Hello,

We sell home appliances through our own web shop. We need a robot vacuum cleaner that also mops, finds its way with a laser scanner and parks itself on a charging dock. We plan on 60,000 a year. Most will work in flats with hard floors, rugs and pets.

It has to get under furniture with 110 mm of clearance and through a gap of 370 mm, and cross door bars 15 mm high. It must never drive down a stair. One run should cover a flat, so we want at least 0.25 l each for dust and for water.

It runs at 14.4 V like the rest of our range. At full suction we expect 4 kPa and 79 W, for 35 minutes. It should recharge overnight, in 8 hours at most, from the charger we already stock: 19 V, 1 A, with a 5.5 x 2.1 mm plug.

Robot and dock travel in one parcel and may weigh 4 kg together. Nothing may break or come loose when the carton falls from 0.8 m; our packing keeps the shock to about 50 g. Today's returns come from brushes jammed with hair, puddles under parked robots, and docks that get pushed over. So the main brush must come out without a tool, no water may run while the robot is parked, and the dock must stand on open floor with no wall behind it.

It must pass IEC 60335-2-2, and the laser must be Class 1.

The maker is a plastics moulder that also assembles small appliances. Its toolroom builds two-part moulds with straight side slides, and nothing that folds or unscrews. Assembly is by hand.

Please send us your proposal.

Kind regards

The designer's answer:

## What the robot has to carry

I budget 2.8 kg for the robot. A full tank and a full dust bin add 0.35 kg, so the worst case is 3.15 kg, or 31 N. Where those 0.35 kg sit shapes the layout. The hardest duty is the 15 mm bar. The hardest shock is the carton drop.

## Half a litre under a low deck

Dust and water together need 0.5 l. One option is a container over the main brush, lifted out through the top. The brush housing's crown reaches 49 mm above the floor when it floats up, and the deck's underside is at 76. Even with the full 110 mm of height, about 32 mm stays free inside, so 0.5 l needs 156 cm². Behind the brush 47 mm is free, and 106 cm² is enough.

I put a drawer at the rear instead. It is 47 mm high inside and pulls straight out. The dust room holds about 0.3 l (110 x 69 x 47 mm, less the filter). The water runs round it in an L and comes to about 0.28 l.

## Keeping the nose down

Two drive wheels stand on the centre line and one caster runs at the front. I estimate the empty robot's centre of mass at 21 mm ahead of the axle, still to be weighed. A full drawer, 0.35 kg at 110 mm behind the axle, brings that to 6 mm. This already includes a 0.31 kg steel block over the caster. Without the block the balance changes by 0.31 x 113 = 35 kg mm, and with a full drawer the robot sits back on its tail. Moving the battery forward gains under 3 kg mm before it meets the caster's pocket. The block stays.

## Wheels that follow the floor

The underside is 12.2 mm up, lower than the bar. Rigid wheels would hang in the air once the belly rests on it. Each wheel therefore sits on an arm that drops 24 mm. The arm is also the gear case, and it pivots round its own motor, so the motor hardly moves. A spring pulls 18.6 N at 21 mm above the pivot. The tyre is 57 mm behind, which gives 18.6 x 21 / 57 = 6.9 N. At full drop about 5.7 N remains.

The motor gives 0.0025 N m running and 0.018 N m at its peak. Three spur stages of 56.6 to 1, at 90 % each, make that 0.10 and 0.74 N m, at up to 83 rpm or 0.3 m/s, of which the controller allows 0.2. Running pull is 2 x 0.103 / 0.035 = 5.9 N. Carpet at 15 % of the weight asks for 4.6 N.

## Over the door bar

The caster's roller is 22 mm across, so a 15 mm bar meets it above its axle and can't lift it. The fork's cheeks are therefore skids at 49 degrees that reach down to 4.5 mm. They raise the nose until the roller can take the last 4.5 mm. With 4.8 N on the caster and friction of 0.3 this needs about 11 N of push.

Then the drive wheels climb. The edge lies 29 mm ahead of the axle, so 14.6 N per wheel needs 0.42 N m, against 0.74. Torque is enough. Plain friction is not, because it would have to reach 1.4. The 1.8 mm tread lugs must hook the edge.

## Brush, air and water

The roller is 40.4 x 160 mm and turns at 1,250 rpm through 6.4 to 1, with 0.037 N m running and 0.23 at its peak. Its housing floats 5 mm up and 1.5 down, and a folded EPDM boot keeps the air path closed. The side brush turns at 133 rpm with 0.03 N m. Motor current shows a jam on either.

The blower is bought. Its 46 mm wheel at 34,000 rpm has a rim speed of 82 m/s, and half of 1.2 x 82² is 4.0 kPa. It takes 50 W, which leaves 29 W for everything else.

Water could drip by gravity, but then it also drips when parked. A diaphragm pump feeds two nozzles on command, and the tank's valve closes as the drawer comes out.

## Scanner, bumper and stairs

The scanner turns at 330 rpm on a 6804 bearing. Its axis is taken by the coil that carries power to the head, so the motor stands 49 mm aside and drives it by a round belt, 5.8 to 1.

The bumper moves 4 mm onto two switches. A full robot at 0.2 m/s carries 0.06 J, and the two leaf springs absorb about 0.012 J. Ribs beside each switch and lugs at the ends take the rest.

Four drop sensors look down near the front edge. The middle pair is 15 mm ahead of the caster's contact point. From 0.3 m/s, braking at half a g would take 9 mm and leave the controller about 18 ms, which is short. The controller therefore holds the robot to 0.2 m/s: braking then takes 4 mm and leaves 11 / 0.2 = 55 ms.

## A dock on open floor

Two sprung shoes press 0.5 N each when they touch and 0.75 N at full travel, 70 mm above the floor. The plastic dock alone would tip at about 0.4 N. A 0.25 kg steel bar at its front would add 1.1 N, which leaves no reserve at full travel. The bar therefore weighs 0.4 kg, at 98 x 15 x 35 mm, and the dock holds 0.4 + 1.6 x 1.1 = 2.2 N.

The controller backs the robot in at 0.05 m/s, where it stops in 0.3 mm. From 0.2 m/s it would need 4, and the shoes give only 3.

## What 60,000 a year and simple moulds ask for

At this volume the plastics are moulded. Chassis and bumper are PC-ABS for knocks, covers are ABS, gear cases are glass-filled nylon and gears are acetal. Hidden walls have 0.6 degrees of draft. Without folding cores, each snap's barb needs a straight way in, so a tapered finger of the mould reaches it through a window or past the edge. Hook flanks lean 3.5 degrees where the halves shut. Axles are cold-headed, gaskets die-cut, and the two weights sawn from bar.

## Power, leads and bought parts

Four 18650 cells give 14.4 V x 3.5 Ah = 50.4 Wh. Charging at 0.6 A takes 5.8 hours plus the taper. Motors, blower, pump, laser ranger, sensors and bearings are bought. Apart from the antenna's, the robot's leads all plug in at the edge of the main board. Leads to the wheels and the brush have slack loops, and hooks under the deck carry the rear leads over the drawer.

## Building and opening it

The wheel, brush and scanner drives are built first. The scanner hangs under the top shell; the others go into the chassis from above, and the drawer is slid in. Each wheel's spring is hooked on once its hood is screwed down, through a slot in the hood. The top shell is held above the chassis while its leads, which have service loops, are plugged in. Bumper, battery and roller follow. Owners reach the battery through two screws.

## Check against the brief

- Gap of 370 mm: met. The body is about 336 mm long with the mop, and 361 mm across the side brush's tips.
- Height of 110 mm: met, 100 mm.
- Mass of 4 kg: met. The budget is 3.4 kg: 2.8 for the robot, and about 0.6 for the mat and the dock with its steel.
- Dust and water, 0.25 l each: met, about 0.3 and 0.28 l.
- Bars of 15 mm: to be tested for grip when vacuuming; if the tread slips, its lugs must be deeper. Missed when mopping, because the plate's upright front edge will catch the bar. That edge must become a ramp; its slope has to be worked out, and it costs some cloth and pushes back the drip holes, now 10 mm behind the cloth's front edge.
- Rugs: to be tested when vacuuming, with 5.9 N of pull against 4.6. The wet cloth can't lift, so when mopping the controller must keep off rugs marked on its map.
- Stairs: to be tested. The controller has 55 ms at 0.2 m/s. No sensor looks down at the rear, so the robot may only back over floor that it has just crossed. At 0.2 m/s a run covers a third less floor than at 0.3: 0.2 x 0.16 x 2,100 s = 67 m² before overlap, to be checked against the flats.
- 4 kPa: the blower's rating; suction at the brush is to be tested.
- 79 W for 35 minutes: to be tested. Cells of 3.2 Ah would give 46 / 79 = 0.58 h with a new pack and no reserve, so the pack has 3.5 Ah cells: 50.4 / 79 = 0.64 h. That is 9 % over, and a discharge at 5.5 A must show that it covers the cells' losses.
- Recharge in 8 hours: about 6.5 expected, to be tested. The charger's plug fits the dock's socket.
- Main brush without a tool: to be tested. Its guard is only snapped on, but needs a pull of about 60 N. If that is too stiff, its hooks need flatter ramps. The side brush needs one screw undone.
- No water when parked: to be tested. With the drawer in, only the pump's own valves hold the water back. They open toward the nozzles, up to 50 mm below the water, and plain flaps could give way to this 0.5 kPa. The pump is therefore bought with a sprung valve in each outlet, which opens only at 5 kPa.
- Free-standing dock: to be tested. It holds 2.2 N, against 1.0 N from the parked robot and 1.5 N at the shoes' full travel.
- Carton drop: to be tested. At 50 g the front weight pulls 152 N on two M3 screws, and the dock's bar 196 N on two more. The mop, about 0.07 kg, pulls 34 N on clips that let go at about 30, so it must travel unclipped or get stronger clips.
- IEC 60335-2-2: to be tested. Laser: a Class 1 ranger is bought, to be confirmed in the robot.
- Two-part moulds: not shown yet. The pieces are drawn with draft and straight slides, but the toolroom must check each parting line.
- Hand assembly: open on two jobs. The scanner's bearing seats are machined after moulding and the tank top is welded by ultrasound; the maker must say whether it can do both.

The caster carries only about 1.6 N with a full drawer, so the nose is light on ramps. That stays open. A 15 mm bar alone tilts the robot by 7 degrees, so the angle at which the nose lifts must be worked out from the height of the centre of mass. If it is too small, the front block must grow; the mass limit leaves 0.6 kg.

The model that follows doesn't have the mop plate's ramp yet, and that holds up its release.

design.py (build123d, millimetres) builds the pieces and their assembly, and ends with product, the parts list, where each made piece names the folder of its shop programs. Its other words: bodies: what moves as one, the first standing still; joins: how the copies of a body hold; joints: a tree, each at 0 in the pose drawn; flexible: thin and springy; stops: copies that meet at the end of a range; couples: gears, screws, belts and cables; followers: pushed along until they touch; rolls: how it runs on the floor; springs: their two ends; cables: drawn only; order: each copy with the way it comes from, and how far; show: about six seconds of the product at work; along: threaded on before the wire is fixed; slings: cloth or cord fast to two bodies; bends: pressed aside as the other moves; limbs: a latch, tab or flap that bends as part of its piece; yearly: how many are made in a year; spec: the ratings, loads, sizes and flows of such a product; drives: what moves each axis; tools: tool points with their payload. Part 1 of 5:

FILE: design.py
"""Robot vacuum and mop with a laser scanner, parked on its charging dock. It drives toward -y; its left is +x."""

import math
from collections import namedtuple
from functools import cache
from itertools import accumulate

from build123d import *


# ---------------------------------------------------------------- mouldings and fasteners
DRAFT = 0.6  # deg, on ribs, bosses and hidden walls
SHUT = 3.5  # deg, on edges where the mould's halves shut on each other
WALL, THIN = 2.2, 1.8
COVE, SMALL_COVE = 1.1, 0.8  # radius of inside corners: between walls; at ribs, and where gears run close
GATE_ROOM = 0.6  # depth of the relief that a gate's stub runs in
PLAY = 0.2
TIGHT, BITE, SNUG = 0.08, 0.06, 0.02  # interference of a bush, bearing or axle; of a knurl up to 3 across; of a plain pin
RUN, GLUE = 0.15, 0.1  # play of a moulded journal; of a glued seat
SIDES = (1, -1)  # left, right
Thread = namedtuple("Thread", "d head head_h pilot clear boss")
ST29 = Thread(2.9, 5.5, 2.4, 2.3, 3.2, 6.4)  # thread-forming screw ST 2.9
ST22 = Thread(2.2, 4.2, 1.8, 1.7, 2.5, 5.0)  # thread-forming screw ST 2.2
ST18 = Thread(1.8, 3.4, 1.5, 1.4, 2.0, 4.2)  # thread-forming screw 1.8
PIN_D, PIN_L = 2, 12  # hinge pin
NEEDLE_L, PIN_END_PLAY = 11.8, 0.1  # the gears turn on needle rollers 2 x 11.8, DIN 5402, up to 0.2 short; their seats lie 12.1 apart
PIN_SLOT = 0.3  # one seat in each lid is so much longer along the train, which takes up the scatter of the pins' distance

# ---------------------------------------------------------------- outer skin
BODY_R, SHOULDER_R, CREST_R, VALLEY_R = 165.2, 161.9, 156, 148
SKIRT_Z, SHOULDER_Z, CREST_Z = 32, 81.5, 84
RIM_ROUND = 1.5
DECK_Z, DECK_T = 78, 2
DECK_UNDER = DECK_Z - DECK_T
DECK_FRONT = -155.7  # a flat for the gate, under the bumper
SHELL_Y, BUMPER_END_Y = 14, 9  # the two sides of the bumper's end gap
COVER_R, COVER_Z, COVER_T, COVER_ROUND = 147, 82, 2, 2.5
HOOK_ANGLES = (-132, -90, -48, 10, 50, 90, 130, 170)  # snap hooks of the top cover
HOOK_W, HOOK_T, HOOK_BARB, HOOK_CATCH_Z, HOOK_TIP_Z = 8, 1.2, 0.6, 70, 67.5
CLIP_T, HOOK_RAMP = 1.5, 0.7  # legs of the guard's and the mop's hooks; every barb lets go over this ramp
BUTTON_X, BUTTON_Y, BUTTON_D, BUTTON_TOP = 12.7, -94, 20.5, 83
RECESS_L, RECESS_W, RECESS_DEEP = 50, 25, 0.6
BUTTON_TRAVEL, BUTTON_PLAY = 0.25, 0.3  # the switch's travel; free at both ends of it
LAMP_AT = (-BUTTON_X, 5.5)  # from the middle of the buttons
GRILLE_ANGLE, GRILLE_Z = 26.5, 35.5
GRILLE_D, GRILLE_PITCH, GRILLE_RISE, GRILLE_ROWS, GRILLE_COLUMNS = 2.2, 5.2, 3.3, 13, 11
BAND_Z = 67.5  # lower edge of the shell above the bin
CONTACT_ANGLE, CONTACT_R, CONTACT_Z = 74, 165.3, 70.5
CONTACT_L, CONTACT_H, CONTACT_PAD_L = 42, 7.4, 46
CONTACT_BOW, CONTACT_WING = 75, 10  # radius and deg of the two wings that follow the rim; the middle is flat for the bend of its foot
CONTACT_T, CONTACT_FOOT, CONTACT_FOOT_W, CONTACT_SCREW_R, EYELET_Y = 0.4, 11.5, 13, 157.5, 4.6
RECEIVER_ANGLES, RECEIVER_R, RECEIVER_Z, RECEIVER_W, RECEIVER_H = (86, 94), 153.2, 73, 6.4, 5  # two dock receivers look rearward between the contacts
WIRE_HOOKS = ((78, 94, 5), (68, 122, 35), (14, 139, 90))  # x, y, the way the mouth looks: they carry the leads of contacts and receivers over the bin
WIRE_HOOK_W, WIRE_HOOK_L, WIRE_HOOK_Z, WIRE_SLOT, WIRE_SEAT_Z, WIRE_MOUTH = 9, 8, 68, 5, 69.5, 1.5

BUMPER_Y, BUMPER_TRAVEL = -2, 4  # at rest the bumper stands this far ahead of the centre
BUMPER_Z, STRIP_Z, STRIP_IN_R = 30.4, 28, 153.5
RUB_Y, RUB_R, RUB_TOP, RUB_FADE = -3, 166.6, 38.3, 0.15
WINDOW_Z0, WINDOW_Z1, WINDOW_END_Y, WINDOW_ROUND, WINDOW_T = 47, 72, -11.5, 7, 1.6
BUMPER_LIP_R, BUMPER_LIP_Z, BUMPER_STEP_Z = VALLEY_R + 1.5, DECK_Z + 0.1, WINDOW_Z0 - 1  # its lip over the deck; its wall thickens behind the window
BARB_Y, BARB_L, BARB_Z, BARB_H = -20, 3, 62, 0.8  # the window's snaps
BARB_ROOM = 0.5  # before each catch, so that it clicks in on a short window too
BUMPER_GATE, BUMPER_GATE_D, WINDOW_GATE_W = (0, -167), 2.6, 6  # their stubs lie in reliefs of the strip and of the window's sill
PORT_Z0, PORT_Z1, FRONT_PORT_W, SIDE_PORT_Y = 49, 59, 60, (-44, -26)  # infrared ports behind the window
STRIP_SCREW_R, STRIP_SCREW_ANGLES = 163, (-18, -47, -76, -104, -133, -162)
LUG_X, LUG_Y0, LUG_Y1 = 156, -12, -6  # lugs that end the bumper's travel
LEAF_X, LEAF_Y, LEAF_Z, LEAF_H, LEAF_T = 24, -150, 47.4, 8, 0.3  # bumper leaf springs
LEAF_BEND, LEAF_FOOT_W, LEAF_SCREW, LEAF_SUNK = 2.4, 8, 6, 0.4
LEAF_KNEE, LEAF_ANGLE, LEAF_FREE = 6, 5, 3  # deg: its bend as fitted, and further when free; 0.7 to 2.4 N each

# ---------------------------------------------------------------- chassis
FLOOR_Z, FLOOR_T, FLAT_R, CHAMFER_SLOPE = 12.2, 3, 128.5, 0.52
FLOOR_TOP = FLOOR_Z + FLOOR_T
KNEE_ROUND = 6  # inside, where the floor turns up
RIB_T = 1.7
CROSS_RIBS = ((-49, -99, -38, 32), (-49, 38, 99, 32), (-49, -76, -38, 50), (-49, 38, 58, 50), (-16.2, -82, 26, 44), (-74, 38, 85, 31), (-112, 46, 96, 31))  # y, from x, to x, top
LONG_RIBS = (*[(x, -49, -16, 44) for x in (-72, -48, -24, 0, 24)], (-12, -108, -86, 33), (12, -108, -86, 33), (46, -112, -74, 36), (85, -120, -74, 31))  # x, from y, to y, top
DECK_RIB_XS, DECK_RIB_YS = (-88, -52, -16, 20, 56), (20, 45, 75, 105, 135)  # they hold the bin down
WAIST_R, LEDGE_Z, NOSE_R = 151, 30.6, 156.4  # stepped front wall behind the bumper
TOWER_D, TOWER_BORE, TOWER_Z = 10.6, 6.8, 44
TOWERS = [(s * x, y) for x, y in ((32, -104), (143.5, 2), (104, 114)) for s in SIDES]  # shell screws
WEIGHT_W, WEIGHT_H, WEIGHT_Y0, WEIGHT_Y1, WEIGHT_BORE = 45, 20, -136, -90, 10  # 0.3 kg of steel over the caster balances a full tank
WEIGHT_SCREWS, WEIGHT_THREAD, WEIGHT_TAP = [(s * 12, -96) for s in SIDES], 3, (2.5, 8, 10)  # M3: drill, depth of thread, depth of hole
BAY_X, BAY_Y, BAY_TOP, BAY_FLOOR_R = 92.6, 53, 51, 132.5  # bin bay
SLANT_ANGLE, BAY_SLANT = 25, 27  # the bay's left wall slants to make room for the fan
RAIL_X, RAIL_W, RAIL_H = -60, 2.4, 1.6
CELL_X, CELL_Y, CELL_Z = 70, 38, 38  # pack of four 18650 cells
BATTERY_Y, BATTERY_GAP, BATTERY_SCREW_X, BATTERY_PLUG = -65, 1.7, 43.7, (22, -59)
PLUG_W, PLUG_T = 14, 6  # the pack's connector
PAD_SIZE, PAD_T = 24, 2  # foam at both ends of the pack
BATTERY_TOP = FLOOR_TOP + CELL_Z
BATTERY_CEILING = BATTERY_TOP + 0.3
DROP_R, DROP_ANGLES, DROP_Z = 141.5, (-41, -72, -108, -139), 30  # drop sensors
DROP_L, DROP_W, DROP_H, DROP_EAR = 14, 6, 7, 7
EYE_R, EYE_ANGLES, EYE_Z = 147.5, (-90, -167), 48  # front dock receiver and wall sensor
BUMP_ANGLES, BUMP_R = (-45, -135), 152.6  # bumper switches
BUMP_STOP_ANGLE, BUMP_STOP_R, BUMP_STOP_Z = 4, 149.5, 56.5  # a rib on either side of each switch stops the bumper: deg from the switch, its back, its top
SPEAKER_AT, SPEAKER_D, SPEAKER_H = (66, -92), 28, 5
BOARD_X0, BOARD_X1, BOARD_Y0, BOARD_Y1, BOARD_Z, BOARD_T = -42, 72, -127, -49, 58, 1.6  # main board
BOARD_SCREWS = ((-30, -121.5), (-37, -91), (66.5, -121.5), (66.5, -54.5))
BOARD_RESTS = ((-30, -53), (10, -53))
SOCKETS = {  # along the main board's edges: x, y, the way the mouth looks
    **{name: (x, BOARD_Y1, 90) for name, x in (("side brush", -21), ("scanner", -10.5), ("bin", 0), ("pump", 8.5), ("wall", 17), ("receivers", 27), ("battery", 39.5), ("roller", 54.5))},
    **{name: (BOARD_X1, y, 0) for name, y in (("fan", -71.5), ("left wheel", -88.5), ("charge", -100), ("speaker", -108))},
    **{name: (x, BOARD_Y0, -90) for name, x in (("right wheel", -16), ("right sensors", 0), ("beacon", 12), ("keys", 23), ("left sensors", 52))},
}
RADIO_AT, ANTENNA_AT, ANTENNA_L, ANTENNA_W, ANTENNA_T = (-27, -75), (-64, -107), 35, 7, 0.6
BOARD_PASS_D = 9.5  # two shell bosses pass the board
KEYS_L, KEYS_W, KEYS_TOP, KEYS_SCREW_X, TACT_H = 53, 18, 70.5, 22.5, 5  # button board
SWITCH_L, SWITCH_H, SWITCH_T, SWITCH_PITCH, SWITCH_HOLE, SWITCH_PEG = 12.8, 6.5, 5.8, 6.5, 2, 1.9  # lever microswitch
LEVER_AT, LEVER_L, LEVER_LIFT, LEVER_SWING, SWITCH_PRESSED = (-5.4, 5.3), 10.8, 12.5, 10.5, 6.1
BIN_SWITCH_Y, SWITCH_TILT = 89, 3  # deg: the tilt keeps a hinge clear of what presses its lever

# ---------------------------------------------------------------- motors and gear trains
Motor = namedtuple("Motor", "d length shaft shaft_l boss pitch screw")
WHEEL_MOTOR = Motor(24.4, 30.8, 2, 8, 6.4, 17, 3)  # size 370
ROLLER_MOTOR = Motor(27.7, 37.8, 2.3, 8, 10, 16, 2.5)  # size 385
SIDE_MOTOR = Motor(32, 19.5, 2, 8, 6.2, 16, 2.5)  # size 500
SCAN_MOTOR = Motor(24.4, 12.3, 2, 8, 6, 17, 2)  # size 300
MOTOR_TAP = 2.4  # a screw may go this deep into a can
Train = namedtuple("Train", "motor stages nose tail")  # stages: module, pinion's teeth, wheel's teeth; radii of the case
WHEEL_TRAIN = Train(WHEEL_MOTOR, ((0.5, 12, 48), (0.6, 13, 52), (0.8, 13, 46)), 14.5, 22)  # 56.6 to 1
ROLLER_TRAIN = Train(ROLLER_MOTOR, ((0.6, 13, 26), (0.6, 18, 36), (0.6, 20, 32)), 14.3, 14.3)  # 6.4 to 1
SIDE_TRAIN = Train(SIDE_MOTOR, ((0.5, 12, 32), (0.5, 12, 44), (0.6, 13, 45)), 14, 16.8)  # 33.8 to 1
PRESSURE_ANGLE, SHIFT, BACKLASH = 20, 0.35, 0.16  # shift on pinions under 17 teeth; backlash x module
CASE_RIM, CASE_LAP, PIN_SEAT = 11.6, 1.2, 1.3  # gear case, from the motor's face
CASE_TOP = CASE_RIM + WALL
GEAR_LOW, GEAR_MID, GEAR_GAP, GEAR_HIGH, GEAR_FACE = 2.4, 7.2, 0.4, 11.4, 3.4  # the two planes of gears
GEAR_GATE_RS, GEAR_GROOVE_W = (2.7, 4.8), 1.7  # ring grooves in each lid, over the gates of the first and second gears
STUB_D, TRUNNION_D = 5, 5
ENCODER_GAP, MAGNET_D, MAGNET_T = 1.5, 12, 3

# ---------------------------------------------------------------- wheel modules
MAT_T = 0.5
WHEEL_D, WHEEL_W, HUB_D, TREAD_DEEP, TREAD_LUGS = 70, 18, 61, 1.8, 20
AXLE_Z = MAT_T + WHEEL_D / 2
ARM_X, WHEEL_GAP, ARM_SLOPE, ARM_DROP = 121.3, 1.3, 11, 26  # track 222, drop 24
FINGER_R, FINGER_ANGLE, FINGER_D, FINGER_L = 21.5, 102, 4.4, 11  # carries the spring, works the drop switch
SLEEVE_D, SLEEVE_L = 28.6, 23  # inner pivot, round the motor
SLEEVE_RIB_R, SLEEVE_RIB_W, ARM_END_PLAY = 16, 1.6, 0.3  # three ribs on the sleeve stop the arm on the inner wall of its well
HUB_HEX, GEAR_HEX, HEX_TIGHT, AXLE_COLLAR_D = 5, 6.1, 0.04, 8.4  # across flats: hexagons on the axle drive gear and hub
AXLE_THREAD, AXLE_TAP, HUB_SUNK, HUB_FLOOR = 2.5, (2.05, 4.6, 6.5), 2.2, 1.4  # an M2.5 screw keeps the hub on: drill, depth of thread, depth of hole
AXLE_D, AXLE_TIP_D, BUSH_D, BUSH_L, TIP_BUSH_D, TIP_BUSH_L = 6, 4, 10, 10, 8, 4
WELL_X0, WELL_X1, WELL_Y0, WELL_Y1, WELL_MOUTH_Y, HOOD_TOP = 98.2, 139, -76, 41, -60, 75.4
HOOD_SCREWS, HOOD_EAR_T, LEAD_NOTCH_Y = ((143, -17), (143, 24), (93.5, -80.5)), 3, -29
SPRING_X, ANCHOR_Y, SPRING_D, SPRING_WIRE = 127.9, 12.2, 7, 0.9
HATCH_Y0, HATCH_Y1, HATCH_W = -67, 18, 8  # the spring is hooked on, and off, through this slot in the hood; the deck covers it

# ---------------------------------------------------------------- roller module
ROLLER_X, ROLLER_Y, ROLLER_D, ROLLER_L = -2, 18, 40.4, 160
ROLLER_Z = MAT_T + ROLLER_D / 2  # blades and bristles rest on the floor and carry the housing
ROLLER_TILT = 9  # deg: the roller swings out about its crowned square drive
CORE_D, CORE_BORE, PLUG_L, DRIVE_SQUARE, DRIVE_D, DRIVE_LAND = 17, 12, 9, 5.6, 8, 2.6
BRISTLE_L, BRISTLE_W, BRISTLE_FOOT, BRISTLE_PITCH = 144, 3, 8.7, 6
BLADE_T, BLADE_RISE, BLADE_SHORT, RING_D, RING_L = 1.6, 5, 0.6, 25, 5
TUNNEL_R, TUNNEL_WALL, TUNNEL_X0, TUNNEL_X1, TUNNEL_Z = 21.5, 2, -85, 80.5, 9
ROLLER_SLOPE, FLOAT, SINK = 18, 7, 2  # deg: line of the gear train; the roller floats 5 mm up and 1.5 mm down
FIX_R, FIX_ANGLES, FIX_DEEP = 25.5, (105, 40), 8.2  # screws of the gear case, about the roller
THROAT_W, THROAT_Z0, THROAT_Z1, THROAT_Y = 60, 27, 40, 45
BOOT_T, BOOT_LAP, BOOT_FOLD_Y0, BOOT_FOLD_Y1 = 1, 3, 46, 52.4  # the boot folds back on itself twice
BOOT_LEGS = ((1.8, 0), (4.4, 2.5), (7, 5))  # its three sleeves: how far outside the throat, and how much further at the top
BOOT_LIP, BOOT_LIP_Y, BOOT_PRESS, BULKHEAD_W, BULKHEAD_Z = 2.3, 55.6, 0.6, 88, 58  # the bin bends the flared lip back
CATCH_X, CATCH_W, CATCH_Z, CATCH_OUT, GUARD_T = 55, 10, 20, 1.4, 2  # latches of the roller guard
MOUTH_W, OPENING = 35, (-93, 97.3, -15, 49.2)
PEG_Y, PEG_D, CAP_W, POST_X = 32, 5, 14, -60

# ---------------------------------------------------------------- side brush and caster
BRUSH_AT, BRUSH_R, BRUSH_ANGLE, TUFTS = (-75, -114), 57.7, -50.5, 3
TUFT_W, TUFT_T, TUFT_SLOPE = 4.5, 2.4, 32.5
KNEE_R, KNEE_Z, HUB_R, HUB_Z0, HUB_Z1, BRUSH_HEX = 29, 19.3, 10, 16, 22.8, 5.4
DISH_R0, DISH_R1, DISH_Z = 46, 31, 23.5  # recess above the side brush
SIDE_FACE_Z, SIDE_HEADING, SIDE_EAR, SIDE_SHAFT_D, SIDE_TUBE_D = 46.4, 250, (36, 23), 7, 11
CASTER_Y, CASTER_TRAIL, CASTER_D, CASTER_W = -126, 6, 22, 15
FORK_D, FORK_Z0, FORK_Z1, POCKET_D, POCKET_Z, SOCKET_Z = 42, 21.5, 28.5, 45, 31, 44
SKID_Y, SKID_Z, SKID_SLOPE = -18, 4.5, 49  # the fork's cheeks are skids, which lift the nose over a threshold until the roller takes it
STEM_D, STEM_Z, CASTER_PIN_D, CASTER_PIN_L = 4, 24, 3, 20

# ---------------------------------------------------------------- scanner
SCAN_Y, TOP_Z = -36, 100
CAP_R, CAP_ROUND, COLLAR_R, SLIT_Z1, POSTS, POST_ANGLE = 36, 4, 37.6, 92.5, 3, 8
HEAD_R, LENS_D, LENS_Z, LENS_SPAN, HEAD_HEADING = 31, 8, 89, 23, 18
HEAD_Z0, HEAD_Z1, GUARD_Z = 73.4, 97, 74.3
SCAN_POST_R, SCAN_BASE_Z, SCAN_PAD_Z, SCAN_BASE_R = 43, 65, 66, 33
BEARING_BORE, BEARING_D, BEARING_W, BEARING_Z = 20, 32, 7, 69.5  # 6804
SPIGOT_D, SEAT_D = BEARING_BORE + TIGHT, BEARING_D - TIGHT  # both are machined after moulding
TABLE_Z = BEARING_Z + BEARING_W + 2
BELT_D, BELT_Z, BELT_BIG, BELT_SMALL, BELT_SPAN, BELT_HEADING = 1.5, 72.5, 58, 10, 49, 170  # 5.8 to 1
CROWN_TEETH, CROWN_Z, DRUM_Z = 15, 67.6, 70.5  # toothed ring for the light barrier; one tooth of half the width marks zero
HEAD_SCREW_R, HEAD_SCREW_ANGLES, RANGER_SCREW_Y, COIL_D = 22.5, (62, 180, 298), 21.5, 16

# ---------------------------------------------------------------- fan, pump, bin and tank
FAN_AT, FAN_D, FAN_Z0, FAN_Z1, FAN_INLET, FAN_MOTOR_D, FAN_MOTOR_Z = (103, 76), 56, 34, 51, 22, 30, 23
IMPELLER_D, FAN_RPM = 46, 34000  # 82 m/s at the rim, for 4 kPa
NOZZLE_X, NOZZLE_Y0, NOZZLE_Y1 = 28.4, -28, -11  # the fan's outlet, from its axis
FOAM_X, FOAM_T, FOAM_Y0, FOAM_Y1, FOAM_Z, PLENUM_WALL = 35, 5, -32, -8, 33.5, 1.6  # the air spreads in a plenum before it meets the exhaust foam
MOUNT_R, MOUNT_T, MOUNT_ANGLES, GASKET_T = 25, 3, (50, 170, 290), 1.5
DUCT_R, DUCT_TOP, DUCT_SCREW_R, DUCT_SCREW_ANGLES = 22, 65, 33, (5, 105, 205)
PUMP_AT, PUMP_Z, PUMP_EAR, PUMP_HEADING, PUMP_PORT_Z = (-118, 90), 31, 14, 40, 40
NOZZLES, NOZZLE_HEADINGS, ELBOW_D, ELBOW_L, NOZZLE_STEM = (101, 65), (-150, -100), 4, 9, 4.5
VALVE_AT, VALVE_D, VALVE_SQUEEZE, INLET_STEM = (-75, 23), 8, 0.5, 15  # the inlet's stem reaches through the valve's lips
BIN_X, BIN_Y, BIN_SLANT, BIN_R, BIN_Z0, BIN_Z1, BIN_FLAT_R = 92.4, 54.4, 25.7, 162.9, 15.3, 65, 134.6
BIN_TOP = BIN_Z1 + 2
BIN_GATE, GATE_GROOVE_W = (-20, 100), 9  # the stub of the gate under the bin runs in a groove of the bay's floor
BAFFLES, BAFFLE_Z = ((80, -84, -52), (120, -84, -52)), 54  # y, from x, to x
WELD_AT, WELD_W, WELD_H = 0.65, 0.7, 0.35  # energy director of the tank top: its middle from the water, its foot and its height
DUST_X, DUST_Y, PARTITION = -42, 126, 2.6  # 0.28 l of dust, 0.28 l of water
FILTER_L, FILTER_T, FILTER_GAP, FILTER_SHIFT, MESH_T = 52, 10, 7, -5.5, 0.5
FILTER_SEAT = 1.1  # room for the foam on each edge of the filter, which seals it and grips it in its slot
OUTLET_W, OUTLET_Z0, OUTLET_Z1 = 38, 53.6, 62
SEAL_T, SEAL_DEEP, SEAL_LAND = 2, 1.4, 1.1  # foam under the dust lid, squeezed by 30 % in its rebate
HINGE_Y, HINGE_R, KNUCKLE_X, KNUCKLE_L = 51.2, 2.6, 30, 6
HINGE_Z, LID_SWING = BIN_TOP - HINGE_R, 271.3  # the lid folds right over, until it lies against the bin's front wall
CLASP_W, CLASP_T, CLASP_Y0, CLASP_Y1, CLASP_Z, CLASP_BARB = 16, 1.4, 129.2, 135.4, 47, 1  # the lid's U-shaped catch hooks under the tank top
CLASP_WELL_Y, CLASP_NOTCH_W, CLASP_TURN = 140.5, 10, 4.5  # its dry well and the notch for a fingertip; deg that it is pressed to let go
LATCH_W, LATCH_Y0, LATCH_Y1, LATCH_Z, LATCH_TRAVEL, LATCH_SEAT_Z = 25, 150, 159.7, 53, 3, 44
TOOTH_W, TOOTH_Y0, TOOTH_H, PADDLE_W = 12, 153.6, 3, 19
FILL_AT, FILL_D, FILL_FLANGE, VENT_D = (-68, 100), 16, 23, 1
PULL_L, PULL_W, STRAP_L, STRAP_W, STUD_D = 22, 12, 26, 6, 4  # the plug's pull tab and its tether
SCOOP_Y0, SCOOP_Y1, SCOOP_W, SCOOP_DEEP = -35, -15, 18, 7  # room for a finger under the tab

# ---------------------------------------------------------------- mop
CLOTH_X, CLOTH_Y, CLOTH_R, CLOTH_T, CLOTH_ROUND = 134.5, 55.5, 166.5, 3, 7
PLATE_INSET, PLATE_RIM_Z, PLATE_HEEL_Y = 3, 7, 86
PLATE_Z = MAT_T + CLOTH_T
TAB_Y0, TAB_Y1, TAB_W = 59, 76, 4.6
CLIP_X, CLIP_Y, CLIP_W, CLIP_TOP = 101, 77, 8, FLOOR_TOP + 3.2
CLIP_SEAT_L, CLIP_SEAT_W = 4, 10  # a level seat for each barb, where the floor begins to rise
TAPES, TAPE_L, TAPE_W, TAPE_T = ((-70, 95), (70, 95), (0, 135)), 50, 20, 0.8
DRIP_XS = (-90, -45, 0, 45, 90)

# ---------------------------------------------------------------- dock and mat
MAT_W, MAT_Y0, MAT_Y1, MAT_ROUND = 307, -43, 224, 52
DOCK_W, DOCK_Y0, DOCK_DEEP, DOCK_ROUND, DOCK_SEAM, DOCK_TOP, DOCK_DRAFT = 135, 176, 46, 21, 49, 102, 0.7
DOCK_Y = DOCK_Y0 + DOCK_DEEP / 2
SHOE_X, SHOE_Z, SHOE_W, SHOE_H, HORN_Y, HORN_WALL = 44, 71, 6, 20, 165, 2.3
SHOE_BACK_Y, SHOE_STEM_D, SHOE_TRAVEL = 168, 3.2, 3
FOOT_D, FOOT_H, FEET = 10, 1.5, [(s * x, y) for x, y in ((52, -12), (30, 15)) for s in SIDES]
DOCK_Z = MAT_T + FOOT_H
DOCK_WALL, DOCK_LAP, DOCK_SCREW, DOCK_TOWER_Z, JACK_Z, JACK_WALL = 2.7, 1.5, (41, 9), 89, 18, 3.9
BEACON_L, BEACON_W, BEACON_Z, BEACON_SCREW_X, BEACON_SOCKET_Y = 64, 30, 46, 26, -9
BEAM_X, MASK_X, MASK_FIN_XS, MASK_Y0, MASK_Y1, MASK_H, MASK_T = 12, 21, (3.4, 8.8), -19, -4, 15.5, 1.4  # fins keep the three infrared beams apart
DOCK_WEIGHT_L, DOCK_WEIGHT_W, DOCK_WEIGHT_H, DOCK_WEIGHT_Y, DOCK_WEIGHT_Z = 98, 15, 35, -11.5, 9  # with 0.4 kg of steel the dock bears 2.2 N on its shoes


# ================================================================ outlines and features
def sin(a):
    return math.sin(math.radians(a))


def cos(a):
    return math.cos(math.radians(a))


def tan(a):
    return math.tan(math.radians(a))


def polar(r, angle, about=(0, 0)):
    return (about[0] + r * cos(angle), about[1] + r * sin(angle))


def upward(face):
    return face if face.normal_at().Z > 0 else -face


def disc(d, at=(0, 0)):
    with BuildSketch() as sketch:
        with Locations(at):
            Circle(d / 2)
    return sketch.face()


def rect(x0, x1, y0, y1, r=0):
    with BuildSketch() as sketch:
        with Locations(((x0 + x1) / 2, (y0 + y1) / 2)):
            RectangleRounded(abs(x1 - x0), abs(y1 - y0), r) if r else Rectangle(abs(x1 - x0), abs(y1 - y0))
    return sketch.face()


def oblong(length, width, at=(0, 0), r=0):
    return rect(at[0] - length / 2, at[0] + length / 2, at[1] - width / 2, at[1] + width / 2, r)


def slot(length, width, at=(0, 0), angle=0):
    with BuildSketch() as sketch:
        with Locations(at):
            SlotOverall(length, width, rotation=angle)
    return sketch.face()


def hexagon(across):
    with BuildSketch() as sketch:
        RegularPolygon(across / 2, 6, major_radius=False)
    return sketch.face()


def poly(*corners):
    """A polygon; a third number rounds that corner."""
    with BuildSketch() as sketch:
        Polygon(*[c[:2] for c in corners], align=None)
        for x, y, r in [c for c in corners if len(c) == 3]:
            fillet(sketch.vertices().sort_by_distance((x, y, 0))[0], r)
    return upward(sketch.face())


def hull(r0, r1, span):
    """The outline round two circles, at the origin and at x = span."""
    a = math.degrees(math.acos((r0 - r1) / span))
    with BuildSketch() as sketch:
        with BuildLine():
            nose = ThreePointArc(polar(r0, a), (-r0, 0), polar(r0, -a))
            tail = ThreePointArc(polar(r1, -a, (span, 0)), (span + r1, 0), polar(r1, a, (span, 0)))
            Line(nose @ 1, tail @ 0)
            Line(tail @ 1, nose @ 0)
        make_face()
    return upward(sketch.face())


def joined(first, plus=(), less=(), within=None):
    """One outline from several."""
    with BuildSketch() as sketch:
        add([first, *plus])
        if within:
            add(within, mode=Mode.INTERSECT)
        if less:
            add(list(less), mode=Mode.SUBTRACT)
    return upward(sketch.face())


def turn(angle, outline, at=(0, 0)):
    return Pos(*at) * Rot(0, 0, angle) * outline


def lean(z0, z1):
    """What a drafted wall gains between two heights."""
    return abs(z1 - z0) * tan(DRAFT)


def prism(outline, z0, z1, draft=0, on=Plane.XY):
    """The outline, lying at z0, extruded to z1; with draft it narrows on the way."""
    with BuildPart() as body:
        extrude(outline, amount=abs(z1 - z0), taper=draft)
    solid = body.solid() if z1 > z0 else body.solid().mirror(Plane.XY)
    return on.offset(z0).location * solid


def pad(outlines, z0, z1, draft=DRAFT, on=Plane.XY, mode=Mode.ADD):
    add([prism(o, z0, z1, draft, on) for o in (outlines if isinstance(outlines, list) else [outlines])], mode=mode)


def pocket(outlines, z0, z1, draft=DRAFT, on=Plane.XY):
    pad(outlines, z0, z1, draft, on, Mode.SUBTRACT)


def sharp_edges(solid, inside):
    """Its inside, or else its outside, corners of 45 degrees and more."""
    sides = {}
    for face in solid.faces():
        for edge in face.edges():
            sides.setdefault(edge, []).append((face.normal_at(edge @ 0.5), edge % 0.5))
    pairs = {edge: pair for edge, pair in sides.items() if len(pair) == 2}
    return [edge for edge, ((a, along), (b, _)) in pairs.items() if a.get_angle(b) > 45 and (a.cross(along).dot(b) > 0) == inside]


def cove(part, radius, where=lambda at: True):
    """Rounds the inside corners of a piece as it stands so far, chosen by their middles."""
    fillet([edge for edge in sharp_edges(part.part, True) if where(edge @ 0.5)], radius)


def rounded(room, mouth, radius=COVE):
    """A room with all its corners rounded but those of its mouth, which lies at this height."""
    return room.fillet(radius, [edge for edge in sharp_edges(room, False) if abs((edge @ 0.5).Z - mouth) > 0.01])


def holes(points, d, z0, z1, on=Plane.XY):
    pocket([disc(d, p) for p in points], z0, z1, 0, on)


def pilots(points, thread, z0, z1):
    """Drafted pilot holes for thread-forming screws."""
    pocket([disc(thread.pilot + 0.06, p) for p in points], z0, z1)


def bosses(points, d, root, tip, on=Plane.XY):
    """Drafted round bosses, d across at the tip."""
    pad([disc(d + 2 * lean(root, tip), p) for p in points], root, tip, DRAFT, on)


def revolved(*profile, at=(0, 0)):
    """A body of revolution about z from corners (r, z)."""
    with BuildPart() as body:
        revolve(Plane.XZ * poly(*profile), axis=Axis.Z)
    return Pos(*at) * body.solid()


def ring(d, bore, z0, z1, at=(0, 0)):
    return revolved((bore / 2, z0), (d / 2, z0), (d / 2, z1), (bore / 2, z1), at=at)


def tapped(d, tap, at=(0, 0)):
    """A blind tapped hole that goes up from z = 0."""
    drill, thread, deep = tap
    return revolved((0, 0), (d / 2, 0), (d / 2, thread), (drill / 2, thread), (drill / 2, deep), (0, deep + drill / 2 / tan(59)), at=at)


def radial(angle, at=(0, 0)):
    """An upright plane that looks outward at this angle: x runs round, y is up."""
    return Plane((*at, 0), x_dir=(-sin(angle), cos(angle), 0), z_dir=(cos(angle), sin(angle), 0))


def meridian(angle, at=(0, 0)):
    """An upright plane through the axis at this angle: x is the radius, y is up."""
    return Plane((*at, 0), x_dir=(cos(angle), sin(angle), 0), z_dir=(sin(angle), -cos(angle), 0))


def frame(origin, x, z):
    return Plane(origin, x_dir=x, z_dir=z).location


def skin_r(z):
    """Radius of the side wall, which leans in toward the top."""
    return BODY_R + (SHOULDER_R - BODY_R) * (z - SKIRT_Z) / (SHOULDER_Z - SKIRT_Z)


def belly_z(r):
    """Height of the chamfered underside."""
    return FLOOR_Z + max(r - FLAT_R, 0) * CHAMFER_SLOPE


def shafts(train):
    """Places of the motor, the two pins and the output along a gear train."""
    return [0, *accumulate(m * (a + b) / 2 for m, a, b in train.stages)]


def reduction(train):
    return math.prod(b / a for _, a, b in train.stages)


# ================================================================ places worked out from the sizes
FAR = 200  # beyond the robot
ALONG_X, ALONG_Y = Plane.YZ, Plane((0, 0, 0), x_dir=(-1, 0, 0), z_dir=(0, 1, 0))  # on ALONG_Y, sketch x is -x
ARM_L, ROLLER_ARM, SIDE_L = (shafts(t)[-1] for t in (WHEEL_TRAIN, ROLLER_TRAIN, SIDE_TRAIN))
PIVOT = polar(ARM_L, 180 - ARM_SLOPE, (0, AXLE_Z))  # y, z
WELL_Z = PIVOT[1]
FINGER_UP, FINGER_DOWN = (polar(FINGER_R, FINGER_ANGLE - a, PIVOT) for a in (0, ARM_DROP))
WHEEL_MID = -WHEEL_GAP - WHEEL_W / 2
ARMS = [frame((s * ARM_X, *PIVOT), (0, cos(ARM_SLOPE), -sin(ARM_SLOPE)), (s, 0, 0)) for s in SIDES]
ROLLER_AT = (ROLLER_Y, ROLLER_Z)
ROLLER_X0, ROLLER_X1 = ROLLER_X - ROLLER_L / 2, ROLLER_X + ROLLER_L / 2
FLOAT_AT = polar(ROLLER_ARM, 180 - ROLLER_SLOPE, ROLLER_AT)
ROLLER_CASE_X = TUNNEL_X1 + TUNNEL_WALL
ROLLER_CASE = frame((ROLLER_CASE_X, *FLOAT_AT), (0, cos(ROLLER_SLOPE), -sin(ROLLER_SLOPE)), (1, 0, 0))
SIDE_CASE = frame((*polar(-SIDE_L, SIDE_HEADING, BRUSH_AT), SIDE_FACE_Z), (*polar(1, SIDE_HEADING), 0), (0, 0, -1))
SIDE_EARS = [tuple((SIDE_CASE * Pos(SIDE_EAR[0], s * SIDE_EAR[1])).position)[:2] for s in SIDES]
SCAN_AT = (0, SCAN_Y)
SCAN_POSTS = [polar(SCAN_POST_R, 45 + 90 * k) for k in range(4)]
SCAN_MOTOR_AT = polar(BELT_SPAN, BELT_HEADING)
SLANT = radial(-SLANT_ANGLE)
PORT_U = FAN_AT[0] * sin(SLANT_ANGLE) + FAN_AT[1] * cos(SLANT_ANGLE)  # the air port, along the slanted wall
FAN_N = FAN_AT[0] * cos(SLANT_ANGLE) - FAN_AT[1] * sin(SLANT_ANGLE)
DUCT_MOUTH = BAY_SLANT - FAN_N
DUCT_Z = FAN_Z1 + GASKET_T * 2 / 3  # the gasket is squeezed by a third
DUCT_SCREWS = [polar(DUCT_SCREW_R, a, FAN_AT) for a in DUCT_SCREW_ANGLES]
DROP_SCREWS = [polar(DROP_R - DROP_EAR, a) for a in DROP_ANGLES]
PUMP_SCREWS = [polar(s * PUMP_EAR, PUMP_HEADING, PUMP_AT) for s in SIDES]
BATTERY_SCREWS = [(s * BATTERY_SCREW_X, BATTERY_Y) for s in SIDES]
STRIP_SCREWS = [polar(STRIP_SCREW_R, a, (0, RUB_Y)) for a in STRIP_SCREW_ANGLES]
BUTTON_FLANGE_Z = COVER_Z - COVER_T - BUTTON_PLAY
BUTTONS = [(s * BUTTON_X, BUTTON_Y) for s in SIDES]
KEYS_SCREWS = [(s * KEYS_SCREW_X, BUTTON_Y) for s in SIDES]
CONTACT_ANGLES, CONTACT_NOTCH_L = (CONTACT_ANGLE, 180 - CONTACT_ANGLE), CONTACT_PAD_L + PLAY
GRILLE_R, GRILLE_X = skin_r(GRILLE_Z + GRILLE_ROWS * GRILLE_RISE / 2), 126
LEAF_DROP = LEAF_BEND + LEAF_T
LEAF_SEATS = (LEAF_Z - LEAF_DROP, LEAF_Z + LEAF_H + LEAF_DROP - LEAF_T)  # the right leaf is the left one turned over
LEAF_ALONG, LEAF_ASIDE, _ = Vector(LEAF_X + LEAF_KNEE, LEAF_Y - BUMPER_Y).rotate(Axis.Z, LEAF_ANGLE)
LEAF_L = math.sqrt((skin_r(LEAF_Z + LEAF_H) - 2 * WINDOW_T + LEAF_SUNK) ** 2 - LEAF_ASIDE ** 2) - LEAF_ALONG  # from its knee to the bumper
DROP_SWITCH_AT = (WELL_X0 + 10.7, FINGER_DOWN[0] + FINGER_D / 2 + SWITCH_PRESSED)
DROP_SWITCHES = [frame((s * DROP_SWITCH_AT[0], DROP_SWITCH_AT[1], FINGER_DOWN[1] + s * SWITCH_T / 2), (s, 0, 0), (0, 0, -s)) for s in SIDES]
BUMP_SWITCHES = [Pos(*polar(BUMP_R, a), WELL_Z + 4) * Rot(0, 0, a - 90 + SWITCH_TILT) for a in BUMP_ANGLES]
BIN_SWITCH = Pos(-BIN_X - SWITCH_PRESSED - PLAY, BIN_SWITCH_Y, BAY_TOP + 1) * Rot(0, 0, SWITCH_TILT - 90)
BIN_LEVER_TURN = 9.5  # deg that the bin presses its switch's lever
SHOE_Y = (CONTACT_R + SHOE_W / 2 - SHOE_X * cos(CONTACT_ANGLE)) / sin(CONTACT_ANGLE)
HORN_FLOOR_Y = DOCK_Y0 + 0.2
SHOE_CLIP_Y = DOCK_Y0 + 2 + (SHOE_Z + 3 - DOCK_SEAM) * tan(DOCK_DRAFT)
DOCK_SCREWS = [(s * DOCK_SCREW[0], DOCK_SCREW[1]) for s in SIDES]
BEACON_SCREWS = [(s * BEACON_SCREW_X, 0) for s in SIDES]
DOCK_WEIGHT_SCREWS = [(s * 12, DOCK_WEIGHT_Y) for s in SIDES]
WEIGHT_Z = POCKET_Z + WALL
LATCH_MID = (0, (LATCH_Y0 + LATCH_Y1) / 2 - 1)


def switch_pins(place):
    """Its peg, then its screw."""
    return [tuple((place * Pos(s * SWITCH_PITCH / 2, 0)).position)[:2] for s in SIDES]


def screw_towers(points, floor, root, top):
    """Hollow towers for screws that go in from below."""
    bosses(points, TOWER_D, root, top)
    pocket([disc(TOWER_BORE, p) for p in points], floor, top - 2)
    holes(points, WEIGHT_THREAD + 0.4, top - 2, top)


def slant_x(n, y):
    return (n + y * sin(SLANT_ANGLE)) / cos(SLANT_ANGLE)


def bay_outline(x, y, n, far=FAR):
    """A straight right side, a straight front and a slanted left side."""
    return poly((-x, y), (slant_x(n, y), y), (slant_x(n, far), far), (-x, far))


def slanted(n0, n1, u0, u1):
    """A rectangle square to the slanted wall; u counts from the air port."""
    return turn(-SLANT_ANGLE, rect(n0, n1, PORT_U + u0, PORT_U + u1))


# ================================================================ chassis
def battery_outline(by, r=3):
    return oblong(CELL_X + 2 * (BATTERY_GAP + by), CELL_Y + 2 * (BATTERY_GAP + by), (0, BATTERY_Y), r + by)


def well_outline(side, inset=0, front=WELL_Y0):
    return rect(side * (WELL_X0 + inset), side * (WELL_X1 - inset), front + inset, WELL_Y1 - inset, 4 - inset)


def cover_outline(by):
    """The battery cover with its two ears."""
    return joined(battery_outline(0.9 + by), [slot(2 * (BATTERY_SCREW_X + 4.6 + by), 2 * (4.6 + by), (0, BATTERY_Y))])


def dish(by=0):
    return revolved((0, FLOOR_Z - 1), (DISH_R0 + 1.4 + 2 * by, FLOOR_Z - 1), (DISH_R1 + by / 3, DISH_Z + by), (0, DISH_Z + by), at=BRUSH_AT)


def throat_outline(by=0, rise=0):
    return rect(-THROAT_W / 2 - by, THROAT_W / 2 + by, THROAT_Z0 - by, THROAT_Z1 + by + rise, 2 + by)


def boot_outline(leg, by=0):
    """The inside of one of the boot's sleeves, grown by this much."""
    out, rise = BOOT_LEGS[leg]
    return throat_outline(out + by, rise)


def bulkhead_ports(to=BAY_Y + 1):
    """Openings for the throat boot and the water inlet."""
    return [prism(o, BAY_Y - 2.6, to, 0, ALONG_Y) for o in (boot_outline(2, BOOT_T + 0.1), disc(ELBOW_D + GLUE, (-VALVE_AT[0], VALVE_AT[1])))]


def plenum_outline(by, front):
    """The room behind the fan's outlet, from the fan's axis."""
    return rect(NOZZLE_X - by, front + by, FOAM_Y0 - by, FOAM_Y1 + by)


def floor_at(r):
    """A point of the floor's upper face, as (r, z)."""
    return (r, belly_z(r) + FLOOR_T)

@cache
def make_chassis():
    rim_r, root = BODY_R - 0.7, FLOOR_Z + 0.5
    lip_r = skin_r(SKIRT_Z) - WALL - 0.3
    top = BOARD_Z + 4
    with BuildPart() as envelope:
        add(revolved((0, FLOOR_Z), (FLAT_R, FLOOR_Z), (rim_r, belly_z(rim_r)), (rim_r, SKIRT_Z), (lip_r, SKIRT_Z), (skin_r(top) - WALL - 0.3, top), (0, top)))
        step = revolved((WAIST_R - 0.2, FLOOR_Z), (FAR, FLOOR_Z), (FAR, top + 1), (NOSE_R - 0.1, top + 1), (NOSE_R + 0.2, LEDGE_Z), (WAIST_R, LEDGE_Z, SMALL_COVE))
        add(step & prism(rect(-FAR, FAR, -FAR, SHELL_Y + 0.3), 0, FAR, DRAFT), mode=Mode.SUBTRACT)
        pad([rect(s * (WAIST_R - 2), s * LUG_X, LUG_Y0, LUG_Y1) for s in SIDES], LEDGE_Z + 0.5, STRIP_Z, 0)
    with BuildPart() as part:
        # the floor, oversize outside until the envelope trims it, with the walls of the wheel wells, the bin bay, the battery bay and the caster pocket
        inner_r, plate_r, knee = lip_r - THIN, BODY_R + 10, (*floor_at(FLAT_R), KNEE_ROUND)
        add(revolved((0, FLOOR_Z - 1), (plate_r, FLOOR_Z - 1), floor_at(plate_r), knee, floor_at(0)))
        pad([well_outline(s, -lean(root, WELL_Z)) for s in SIDES], root, WELL_Z)
        by = THIN + lean(root, BAY_TOP)
        pad(joined(bay_outline(BAY_X + by, BAY_Y - by, BAY_SLANT + by), within=disc(2 * plate_r - 10)), root, BAY_TOP)
        pad(battery_outline(WALL), root, BATTERY_CEILING + THIN)
        pad(disc(POCKET_D + 2 * WALL, (0, CASTER_Y)), root, POCKET_Z + WALL)
        cove(part, COVE)
        # the rim, the stepped front wall and the side brush dish
        add(revolved((inner_r, FLOOR_Z), (BODY_R + 2, FLOOR_Z), (BODY_R + 2, SKIRT_Z + 2), (inner_r, SKIRT_Z + 2)))
        nose = revolved((WAIST_R - 2.2, FLOOR_Z), (NOSE_R + 0.3, FLOOR_Z), (NOSE_R + 0.15, WELL_Z), (NOSE_R - THIN, WELL_Z), (NOSE_R - 2, LEDGE_Z + 2, COVE), (WAIST_R - 2, LEDGE_Z + 2))
        add(nose & prism(rect(-FAR, FAR, -FAR, SHELL_Y + 2.5), 0, FAR, DRAFT))
        pad([rect(s * WAIST_R, s * BODY_R, SHELL_Y - 1, SHELL_Y + 2.5) for s in SIDES], root, SKIRT_Z)
        add(dish(2.4))
        # ribs and bosses
        add([prism(rect(x0, x1, y - RIB_T / 2, y + RIB_T / 2), root, z, DRAFT) for y, x0, x1, z in CROSS_RIBS])
        add([prism(rect(x - RIB_T / 2, x + RIB_T / 2, y0, y1), root, z, DRAFT) for x, y0, y1, z in LONG_RIBS])
        bosses([(0, CASTER_Y)], STEM_D + 4.4, POCKET_Z, SOCKET_Z)
        bosses([p for p in TOWERS if abs(p[0]) < WELL_X1], TOWER_D, root, TOWER_Z)
        pad([rect(math.copysign(WELL_X1 - 1, x), math.copysign(WAIST_R, x), y - TOWER_D / 2, y + TOWER_D / 2) for x, y in TOWERS if abs(x) > WELL_X1], root, TOWER_Z)
        for x, y in HOOD_SCREWS:
            if x > WELL_X1:
                pad([rect(s * (WELL_X1 - 1), s * (x + 3.2), y - 3.2, y + 3.2, 1) for s in SIDES], root, WELL_Z)
            else:
                bosses([(s * x, y) for s in SIDES], ST29.boss - 0.6, root, WELL_Z)
        bosses(BOARD_SCREWS, ST29.boss - 0.6, root, BOARD_Z)
        x, y = BOARD_SCREWS[1]
        pad(rect(x - 2.2, x + 2.6, y, y + 7), root, BATTERY_TOP)
        pad([rect(s * (WELL_X1 - 1), s * (WELL_X1 + 4), WELL_MOUTH_Y - 8, WELL_MOUTH_Y + 1) for s in SIDES], LEDGE_Z, WELL_Z)
        bosses(BOARD_RESTS, 3, BATTERY_TOP + 1, BOARD_Z)
        bosses(SIDE_EARS, ST29.boss, root, SIDE_FACE_Z - CASE_TOP)
        bosses(DUCT_SCREWS, ST29.boss - 0.6, root, DUCT_Z)
        bosses(PUMP_SCREWS, ST22.boss, root, PUMP_Z)
        bosses([polar(EYE_R, a) for a in EYE_ANGLES], ST22.boss, root, EYE_Z)
        for s, z in zip(SIDES, LEAF_SEATS):
            x, y = s * LEAF_X, LEAF_Y + LEAF_SCREW
            fence = y + LEAF_FOOT_W / 2 + 0.05 - lean(root, z)  # it keeps the leaf's foot from turning
            pad(rect(x - 2.8, x + 2.8, y - 2.9, fence + 1), root, z)
            pad(rect(x - 2.8, x + 2.8, y - 7, y), root, LEDGE_Z + 1.5)
            pad(rect(x - 4.5, x + 4.5, fence, fence + 2.6), root, z + 1.5)
        bosses(BATTERY_SCREWS, 14.6, root, FLOOR_Z + 6.6)
        bosses(BATTERY_SCREWS, ST29.boss, root, FLOOR_Z + 14.5)
        for place in (*BUMP_SWITCHES, BIN_SWITCH):
            seat = place.position.Z
            ribs = [rect(s * SWITCH_PITCH / 2 - half, s * SWITCH_PITCH / 2 + half, -2.3, 5.4 if place is BIN_SWITCH else 3) for s, half in zip(SIDES, (1.4, 2.1))]
            pad([Pos(0, 0, -seat) * place * rib for rib in ribs], root, seat)
            peg, fixing = switch_pins(place)
            pad(disc(SWITCH_PEG, peg), seat, seat + SWITCH_T / 2, 0)
            pilots([fixing], ST18, seat, seat - 5)
        pad([turn(a, oblong(DROP_W + 4, DROP_L + 4, (DROP_R, 0), 2)) for a in DROP_ANGLES], root, DROP_Z)
        bosses(DROP_SCREWS, ST22.boss + 0.2, root, DROP_Z)
        pad(disc(SPEAKER_D + 3.6, SPEAKER_AT), root, FLOOR_TOP + 4)
        # pedestals of the fan, and the curb under its plenum
        seat = FAN_Z0 - MOUNT_T
        pad([turn(a, rect(FAN_MOTOR_D / 2 + 1.5, MOUNT_R + 2.4, -1.1, 1.1), FAN_AT) for a in MOUNT_ANGLES], root, seat + 2.4)
        pocket(disc(2 * MOUNT_R + PLAY, FAN_AT), seat + 2.4, seat, 0)
        sill = FOAM_X + (FOAM_T - PLENUM_WALL) / 2
        add(Pos(*FAN_AT) * (prism(plenum_outline(PLENUM_WALL, sill), root, FOAM_Z, DRAFT) - prism(plenum_outline(0, sill), FOAM_Z, root, DRAFT)))
        add(envelope.part, mode=Mode.INTERSECT)
        # stops of the bumper, which take a knock in place of its switches
        stop, pushed_in = rect(BUMP_STOP_R, BODY_R, -WALL / 2, WALL / 2), Pos(0, BUMPER_TRAVEL) * bumper_cone(2 * WINDOW_T)
        add([prism(turn(a + s * BUMP_STOP_ANGLE, stop), LEDGE_Z, BUMP_STOP_Z, DRAFT) & pushed_in for a in BUMP_ANGLES for s in SIDES])
        # rooms that open upward
        pocket([rect(s * (NOSE_R + 1), s * FAR, SHELL_Y, SHELL_Y + 2.6) for s in SIDES], SKIRT_Z, SKIRT_Z + 3, 0)
        pocket([well_outline(s, THIN, WELL_MOUTH_Y - THIN) for s in SIDES], WELL_Z, FLOOR_Z - 1)
        above_floor = revolved(floor_at(0), knee, (*floor_at(WAIST_R - 2.1), COVE), (WAIST_R - 2, LEDGE_Z + 2), (NOSE_R - 2, LEDGE_Z + 2, COVE), (NOSE_R - THIN, WELL_Z), (0, WELL_Z))
        add([prism(well_outline(s, THIN), WELL_Z, FLOOR_Z, DRAFT) & above_floor for s in SIDES], mode=Mode.SUBTRACT)
        add(rounded(prism(bay_outline(BAY_X, BAY_Y, BAY_SLANT), BAY_TOP, FLOOR_TOP, DRAFT), BAY_TOP), mode=Mode.SUBTRACT)
        pad(rect(-BULKHEAD_W / 2, BULKHEAD_W / 2, BAY_Y - THIN, BAY_Y), BAY_TOP, BULKHEAD_Z)
        by = lean(BAY_TOP, FLOOR_TOP) + COVE
        pocket(joined(bay_outline(BAY_X - by, BAY_Y, BAY_SLANT - by), less=[disc(2 * BAY_FLOOR_R)]), FLOOR_TOP + COVE, FLOOR_Z, 0)
        pad(rect(RAIL_X - RAIL_W / 2, RAIL_X + RAIL_W / 2, BAY_Y + 4, 112, 1), FLOOR_TOP, FLOOR_TOP + RAIL_H, 0)
        (x, y), half = BIN_GATE, GATE_GROOVE_W / 2
        pocket(rect(x - half, x + half, y - half, BODY_R, 3), FLOOR_TOP, FLOOR_TOP - GATE_ROOM, 45)
        add(bulkhead_ports(), mode=Mode.SUBTRACT)
        pocket(rect(*OPENING, 2), FLOOR_Z - 1, FLOOR_TOP + COVE, 0)
        pocket([turn(a, oblong(DROP_W + PLAY, DROP_L + PLAY, (DROP_R, 0), 1)) for a in DROP_ANGLES], DROP_Z, DROP_Z - 3, 0)
        pocket([turn(a, oblong(DROP_W + 0.7, DROP_L + 0.7, (DROP_R, 0), 1)) for a in DROP_ANGLES], FLOOR_Z, DROP_Z - 3)
        holes([SPEAKER_AT], SPEAKER_D + 0.1, FLOOR_TOP + 4, FLOOR_TOP + 1.2)
        holes([SPEAKER_AT], SPEAKER_D - 3, FLOOR_TOP + 1.2, FLOOR_TOP)
        holes([SPEAKER_AT, *[polar(7, 60 * k, SPEAKER_AT) for k in range(6)]], 3, FLOOR_Z, FLOOR_TOP)
        # saddles of the wheel arms and slots of the brush housing
        for s in SIDES:
            holes([PIVOT], SLEEVE_D + PLAY, s * (WELL_X0 - 1), s * (WELL_X0 + 3), ALONG_X)
            holes([PIVOT], TRUNNION_D + PLAY, s * (WELL_X1 - 3), s * (WELL_X1 + 1), ALONG_X)
            pocket(float_slot(0.1), s * (WELL_X0 - 1), s * (WELL_X0 + 3), 0, ALONG_X)
        # rooms that open downward
        add(rounded(prism(battery_outline(0), FLOOR_Z, BATTERY_CEILING, DRAFT), FLOOR_Z), mode=Mode.SUBTRACT)
        pad([rect(x - 0.9, x + 0.9, BATTERY_Y + s * CELL_Y / 2, BATTERY_Y + s * (CELL_Y / 2 + BATTERY_GAP + 1)) for x in (-18, 18) for s in SIDES], BATTERY_TOP + 0.5, FLOOR_TOP + 8)
        pocket(cover_outline(PLAY), FLOOR_Z, FLOOR_TOP, 0)
        pocket([disc(9.6, p) for p in BATTERY_SCREWS], FLOOR_TOP, FLOOR_Z + 4.6, 0)
        pocket(oblong(PLUG_W + PLAY, PLUG_T + PLAY, BATTERY_PLUG), BATTERY_CEILING, BATTERY_CEILING + THIN, 0)
        add(rounded(prism(disc(POCKET_D, (0, CASTER_Y)), FLOOR_Z, POCKET_Z, DRAFT), FLOOR_Z), mode=Mode.SUBTRACT)
        holes([(0, CASTER_Y)], STEM_D + RUN, POCKET_Z, SOCKET_Z)
        add(dish(), mode=Mode.SUBTRACT)
        holes([BRUSH_AT], SIDE_TUBE_D + PLAY, DISH_Z, DISH_Z + 3)
        pocket([disc(TOWER_BORE, p) for p in TOWERS], FLOOR_Z, TOWER_Z - 2)
        holes(TOWERS, ST29.clear, TOWER_Z - 2, TOWER_Z)
        screw_towers(WEIGHT_SCREWS, FLOOR_Z, root, WEIGHT_Z)
        holes([(s * NOZZLES[0], NOZZLES[1]) for s in SIDES], ELBOW_D + GLUE, FLOOR_Z, FLOOR_TOP)
        pocket([rect(s * (CLIP_X - 2.8), s * (CLIP_X + PLAY), CLIP_Y - CLIP_W / 2 - 0.2, CLIP_Y + CLIP_W / 2 + 0.2) for s in SIDES], FLOOR_Z, CLIP_TOP, 0)
        pocket([oblong(CLIP_SEAT_L, CLIP_SEAT_W, (s * CLIP_X, CLIP_Y), 1) for s in SIDES], CLIP_TOP, FLOOR_TOP)
        # pilot holes; tall bosses are cored from below as well
        hood_screws = [(s * x, y) for x, y in HOOD_SCREWS for s in SIDES]
        for points, thread, z in ((hood_screws, ST29, WELL_Z), (BOARD_SCREWS, ST29, BOARD_Z), (SIDE_EARS, ST29, SIDE_FACE_Z - CASE_TOP), (DUCT_SCREWS, ST29, DUCT_Z), (PUMP_SCREWS, ST22, PUMP_Z),
                                  ([polar(EYE_R, a) for a in EYE_ANGLES], ST22, EYE_Z), *[([(s * LEAF_X, LEAF_Y + LEAF_SCREW)], ST22, z) for s, z in zip(SIDES, LEAF_SEATS)]):
            holes(points, thread.pilot, z, z - (8.6 if thread is ST29 else 7))
        pilots(DROP_SCREWS, ST22, DROP_Z, DROP_Z - 5.8)
        pocket([disc(3, p) for p in hood_screws], FLOOR_Z, WELL_Z - 10.4)
        pocket([disc(3.4, p) for p in DUCT_SCREWS + [p for p in BOARD_SCREWS if p[0] > 0]], FLOOR_Z, DUCT_Z - 10.4)
        holes(BATTERY_SCREWS, ST29.pilot, FLOOR_Z + 4.6, FLOOR_Z + 13)
    return part.part


def float_slot(by):
    """The slot in a wheel well's wall that takes a trunnion of the brush housing."""
    y, z = FLOAT_AT
    r = TRUNNION_D / 2 + by
    return joined(poly((y - r, z), (y + r, z), (y + r + 0.2, WELL_Z + 0.5), (y - r - 0.2, WELL_Z + 0.5)), [disc(2 * r, FLOAT_AT)])


def make_counterweight():
    """A length of flat bar; the caster's socket stands in its bore."""
    with BuildPart() as part:
        pad(rect(-WEIGHT_W / 2, WEIGHT_W / 2, WEIGHT_Y0, WEIGHT_Y1), 0, WEIGHT_H, 0)
        holes([(0, CASTER_Y)], WEIGHT_BORE, 0, WEIGHT_H)
        add([tapped(WEIGHT_THREAD, WEIGHT_TAP, p) for p in WEIGHT_SCREWS], mode=Mode.SUBTRACT)
    return part.part


def make_battery_cover():
    with BuildPart() as part:
        pad(cover_outline(0), FLOOR_Z + PLAY, FLOOR_TOP, 0)
        pad([disc(9.2, p) for p in BATTERY_SCREWS], FLOOR_TOP, FLOOR_Z + 4.6, 0)
        holes(BATTERY_SCREWS, ST29.head + 0.5, FLOOR_Z, FLOOR_Z + 2.8)
        holes(BATTERY_SCREWS, ST29.clear, FLOOR_Z, FLOOR_Z + 5)
    return part.part


def make_battery_pad():
    with BuildPart() as part:
        pad(oblong(PAD_SIZE, PAD_SIZE, r=2), 0, PAD_T, 0)
    return part.part


# ================================================================ top shell, cover and buttons
def shell_room():
    r = skin_r(0) - WALL
    return revolved((0, 0), (r, 0), (skin_r(80) - WALL, 80, COVE), (CREST_R + 0.3, CREST_Z - 2.4, COVE), (VALLEY_R + 0.7, DECK_UNDER), (0, DECK_UNDER))


def bumper_room():
    """The front half of the rim belongs to the bumper."""
    return prism(rect(-FAR, FAR, -FAR, SHELL_Y + lean(SKIRT_Z, DECK_Z)), SKIRT_Z - 1, DECK_Z, DRAFT)


def contact_notches():
    return [prism(turn(a, rect(CONTACT_R - CONTACT_FOOT - 1, FAR, -CONTACT_NOTCH_L / 2, CONTACT_NOTCH_L / 2)), BAND_Z - 1, CONTACT_Z + CONTACT_T) for a in CONTACT_ANGLES]


def shell_notches():
    """The bin's doorway, the way in for the two charge contacts, and the windows of the dock receivers."""
    door = prism(rect(-BAY_X - 0.4, BAY_X + 0.4, 120, FAR), SKIRT_Z - 1, BAND_Z, DRAFT)
    windows = [prism(turn(a, rect(CREST_R + 1, FAR, -RECEIVER_W / 2 - PLAY, RECEIVER_W / 2 + PLAY)), BAND_Z - 1, RECEIVER_Z + 0.1, DRAFT) for a in RECEIVER_ANGLES]
    return [door, *windows, *contact_notches()]


def grille_points():
    """Staggered rows; the first and last are short, which rounds the patch's corners."""
    counts = [GRILLE_COLUMNS - 1 + row % 2 - 2 * (row in (0, GRILLE_ROWS - 1)) for row in range(GRILLE_ROWS)]
    step = math.degrees(GRILLE_PITCH / BODY_R)
    return [(GRILLE_R * sin(GRILLE_ANGLE + (k - (n - 1) / 2) * step), GRILLE_Z + row * GRILLE_RISE) for row, n in enumerate(counts) for k in range(n)]
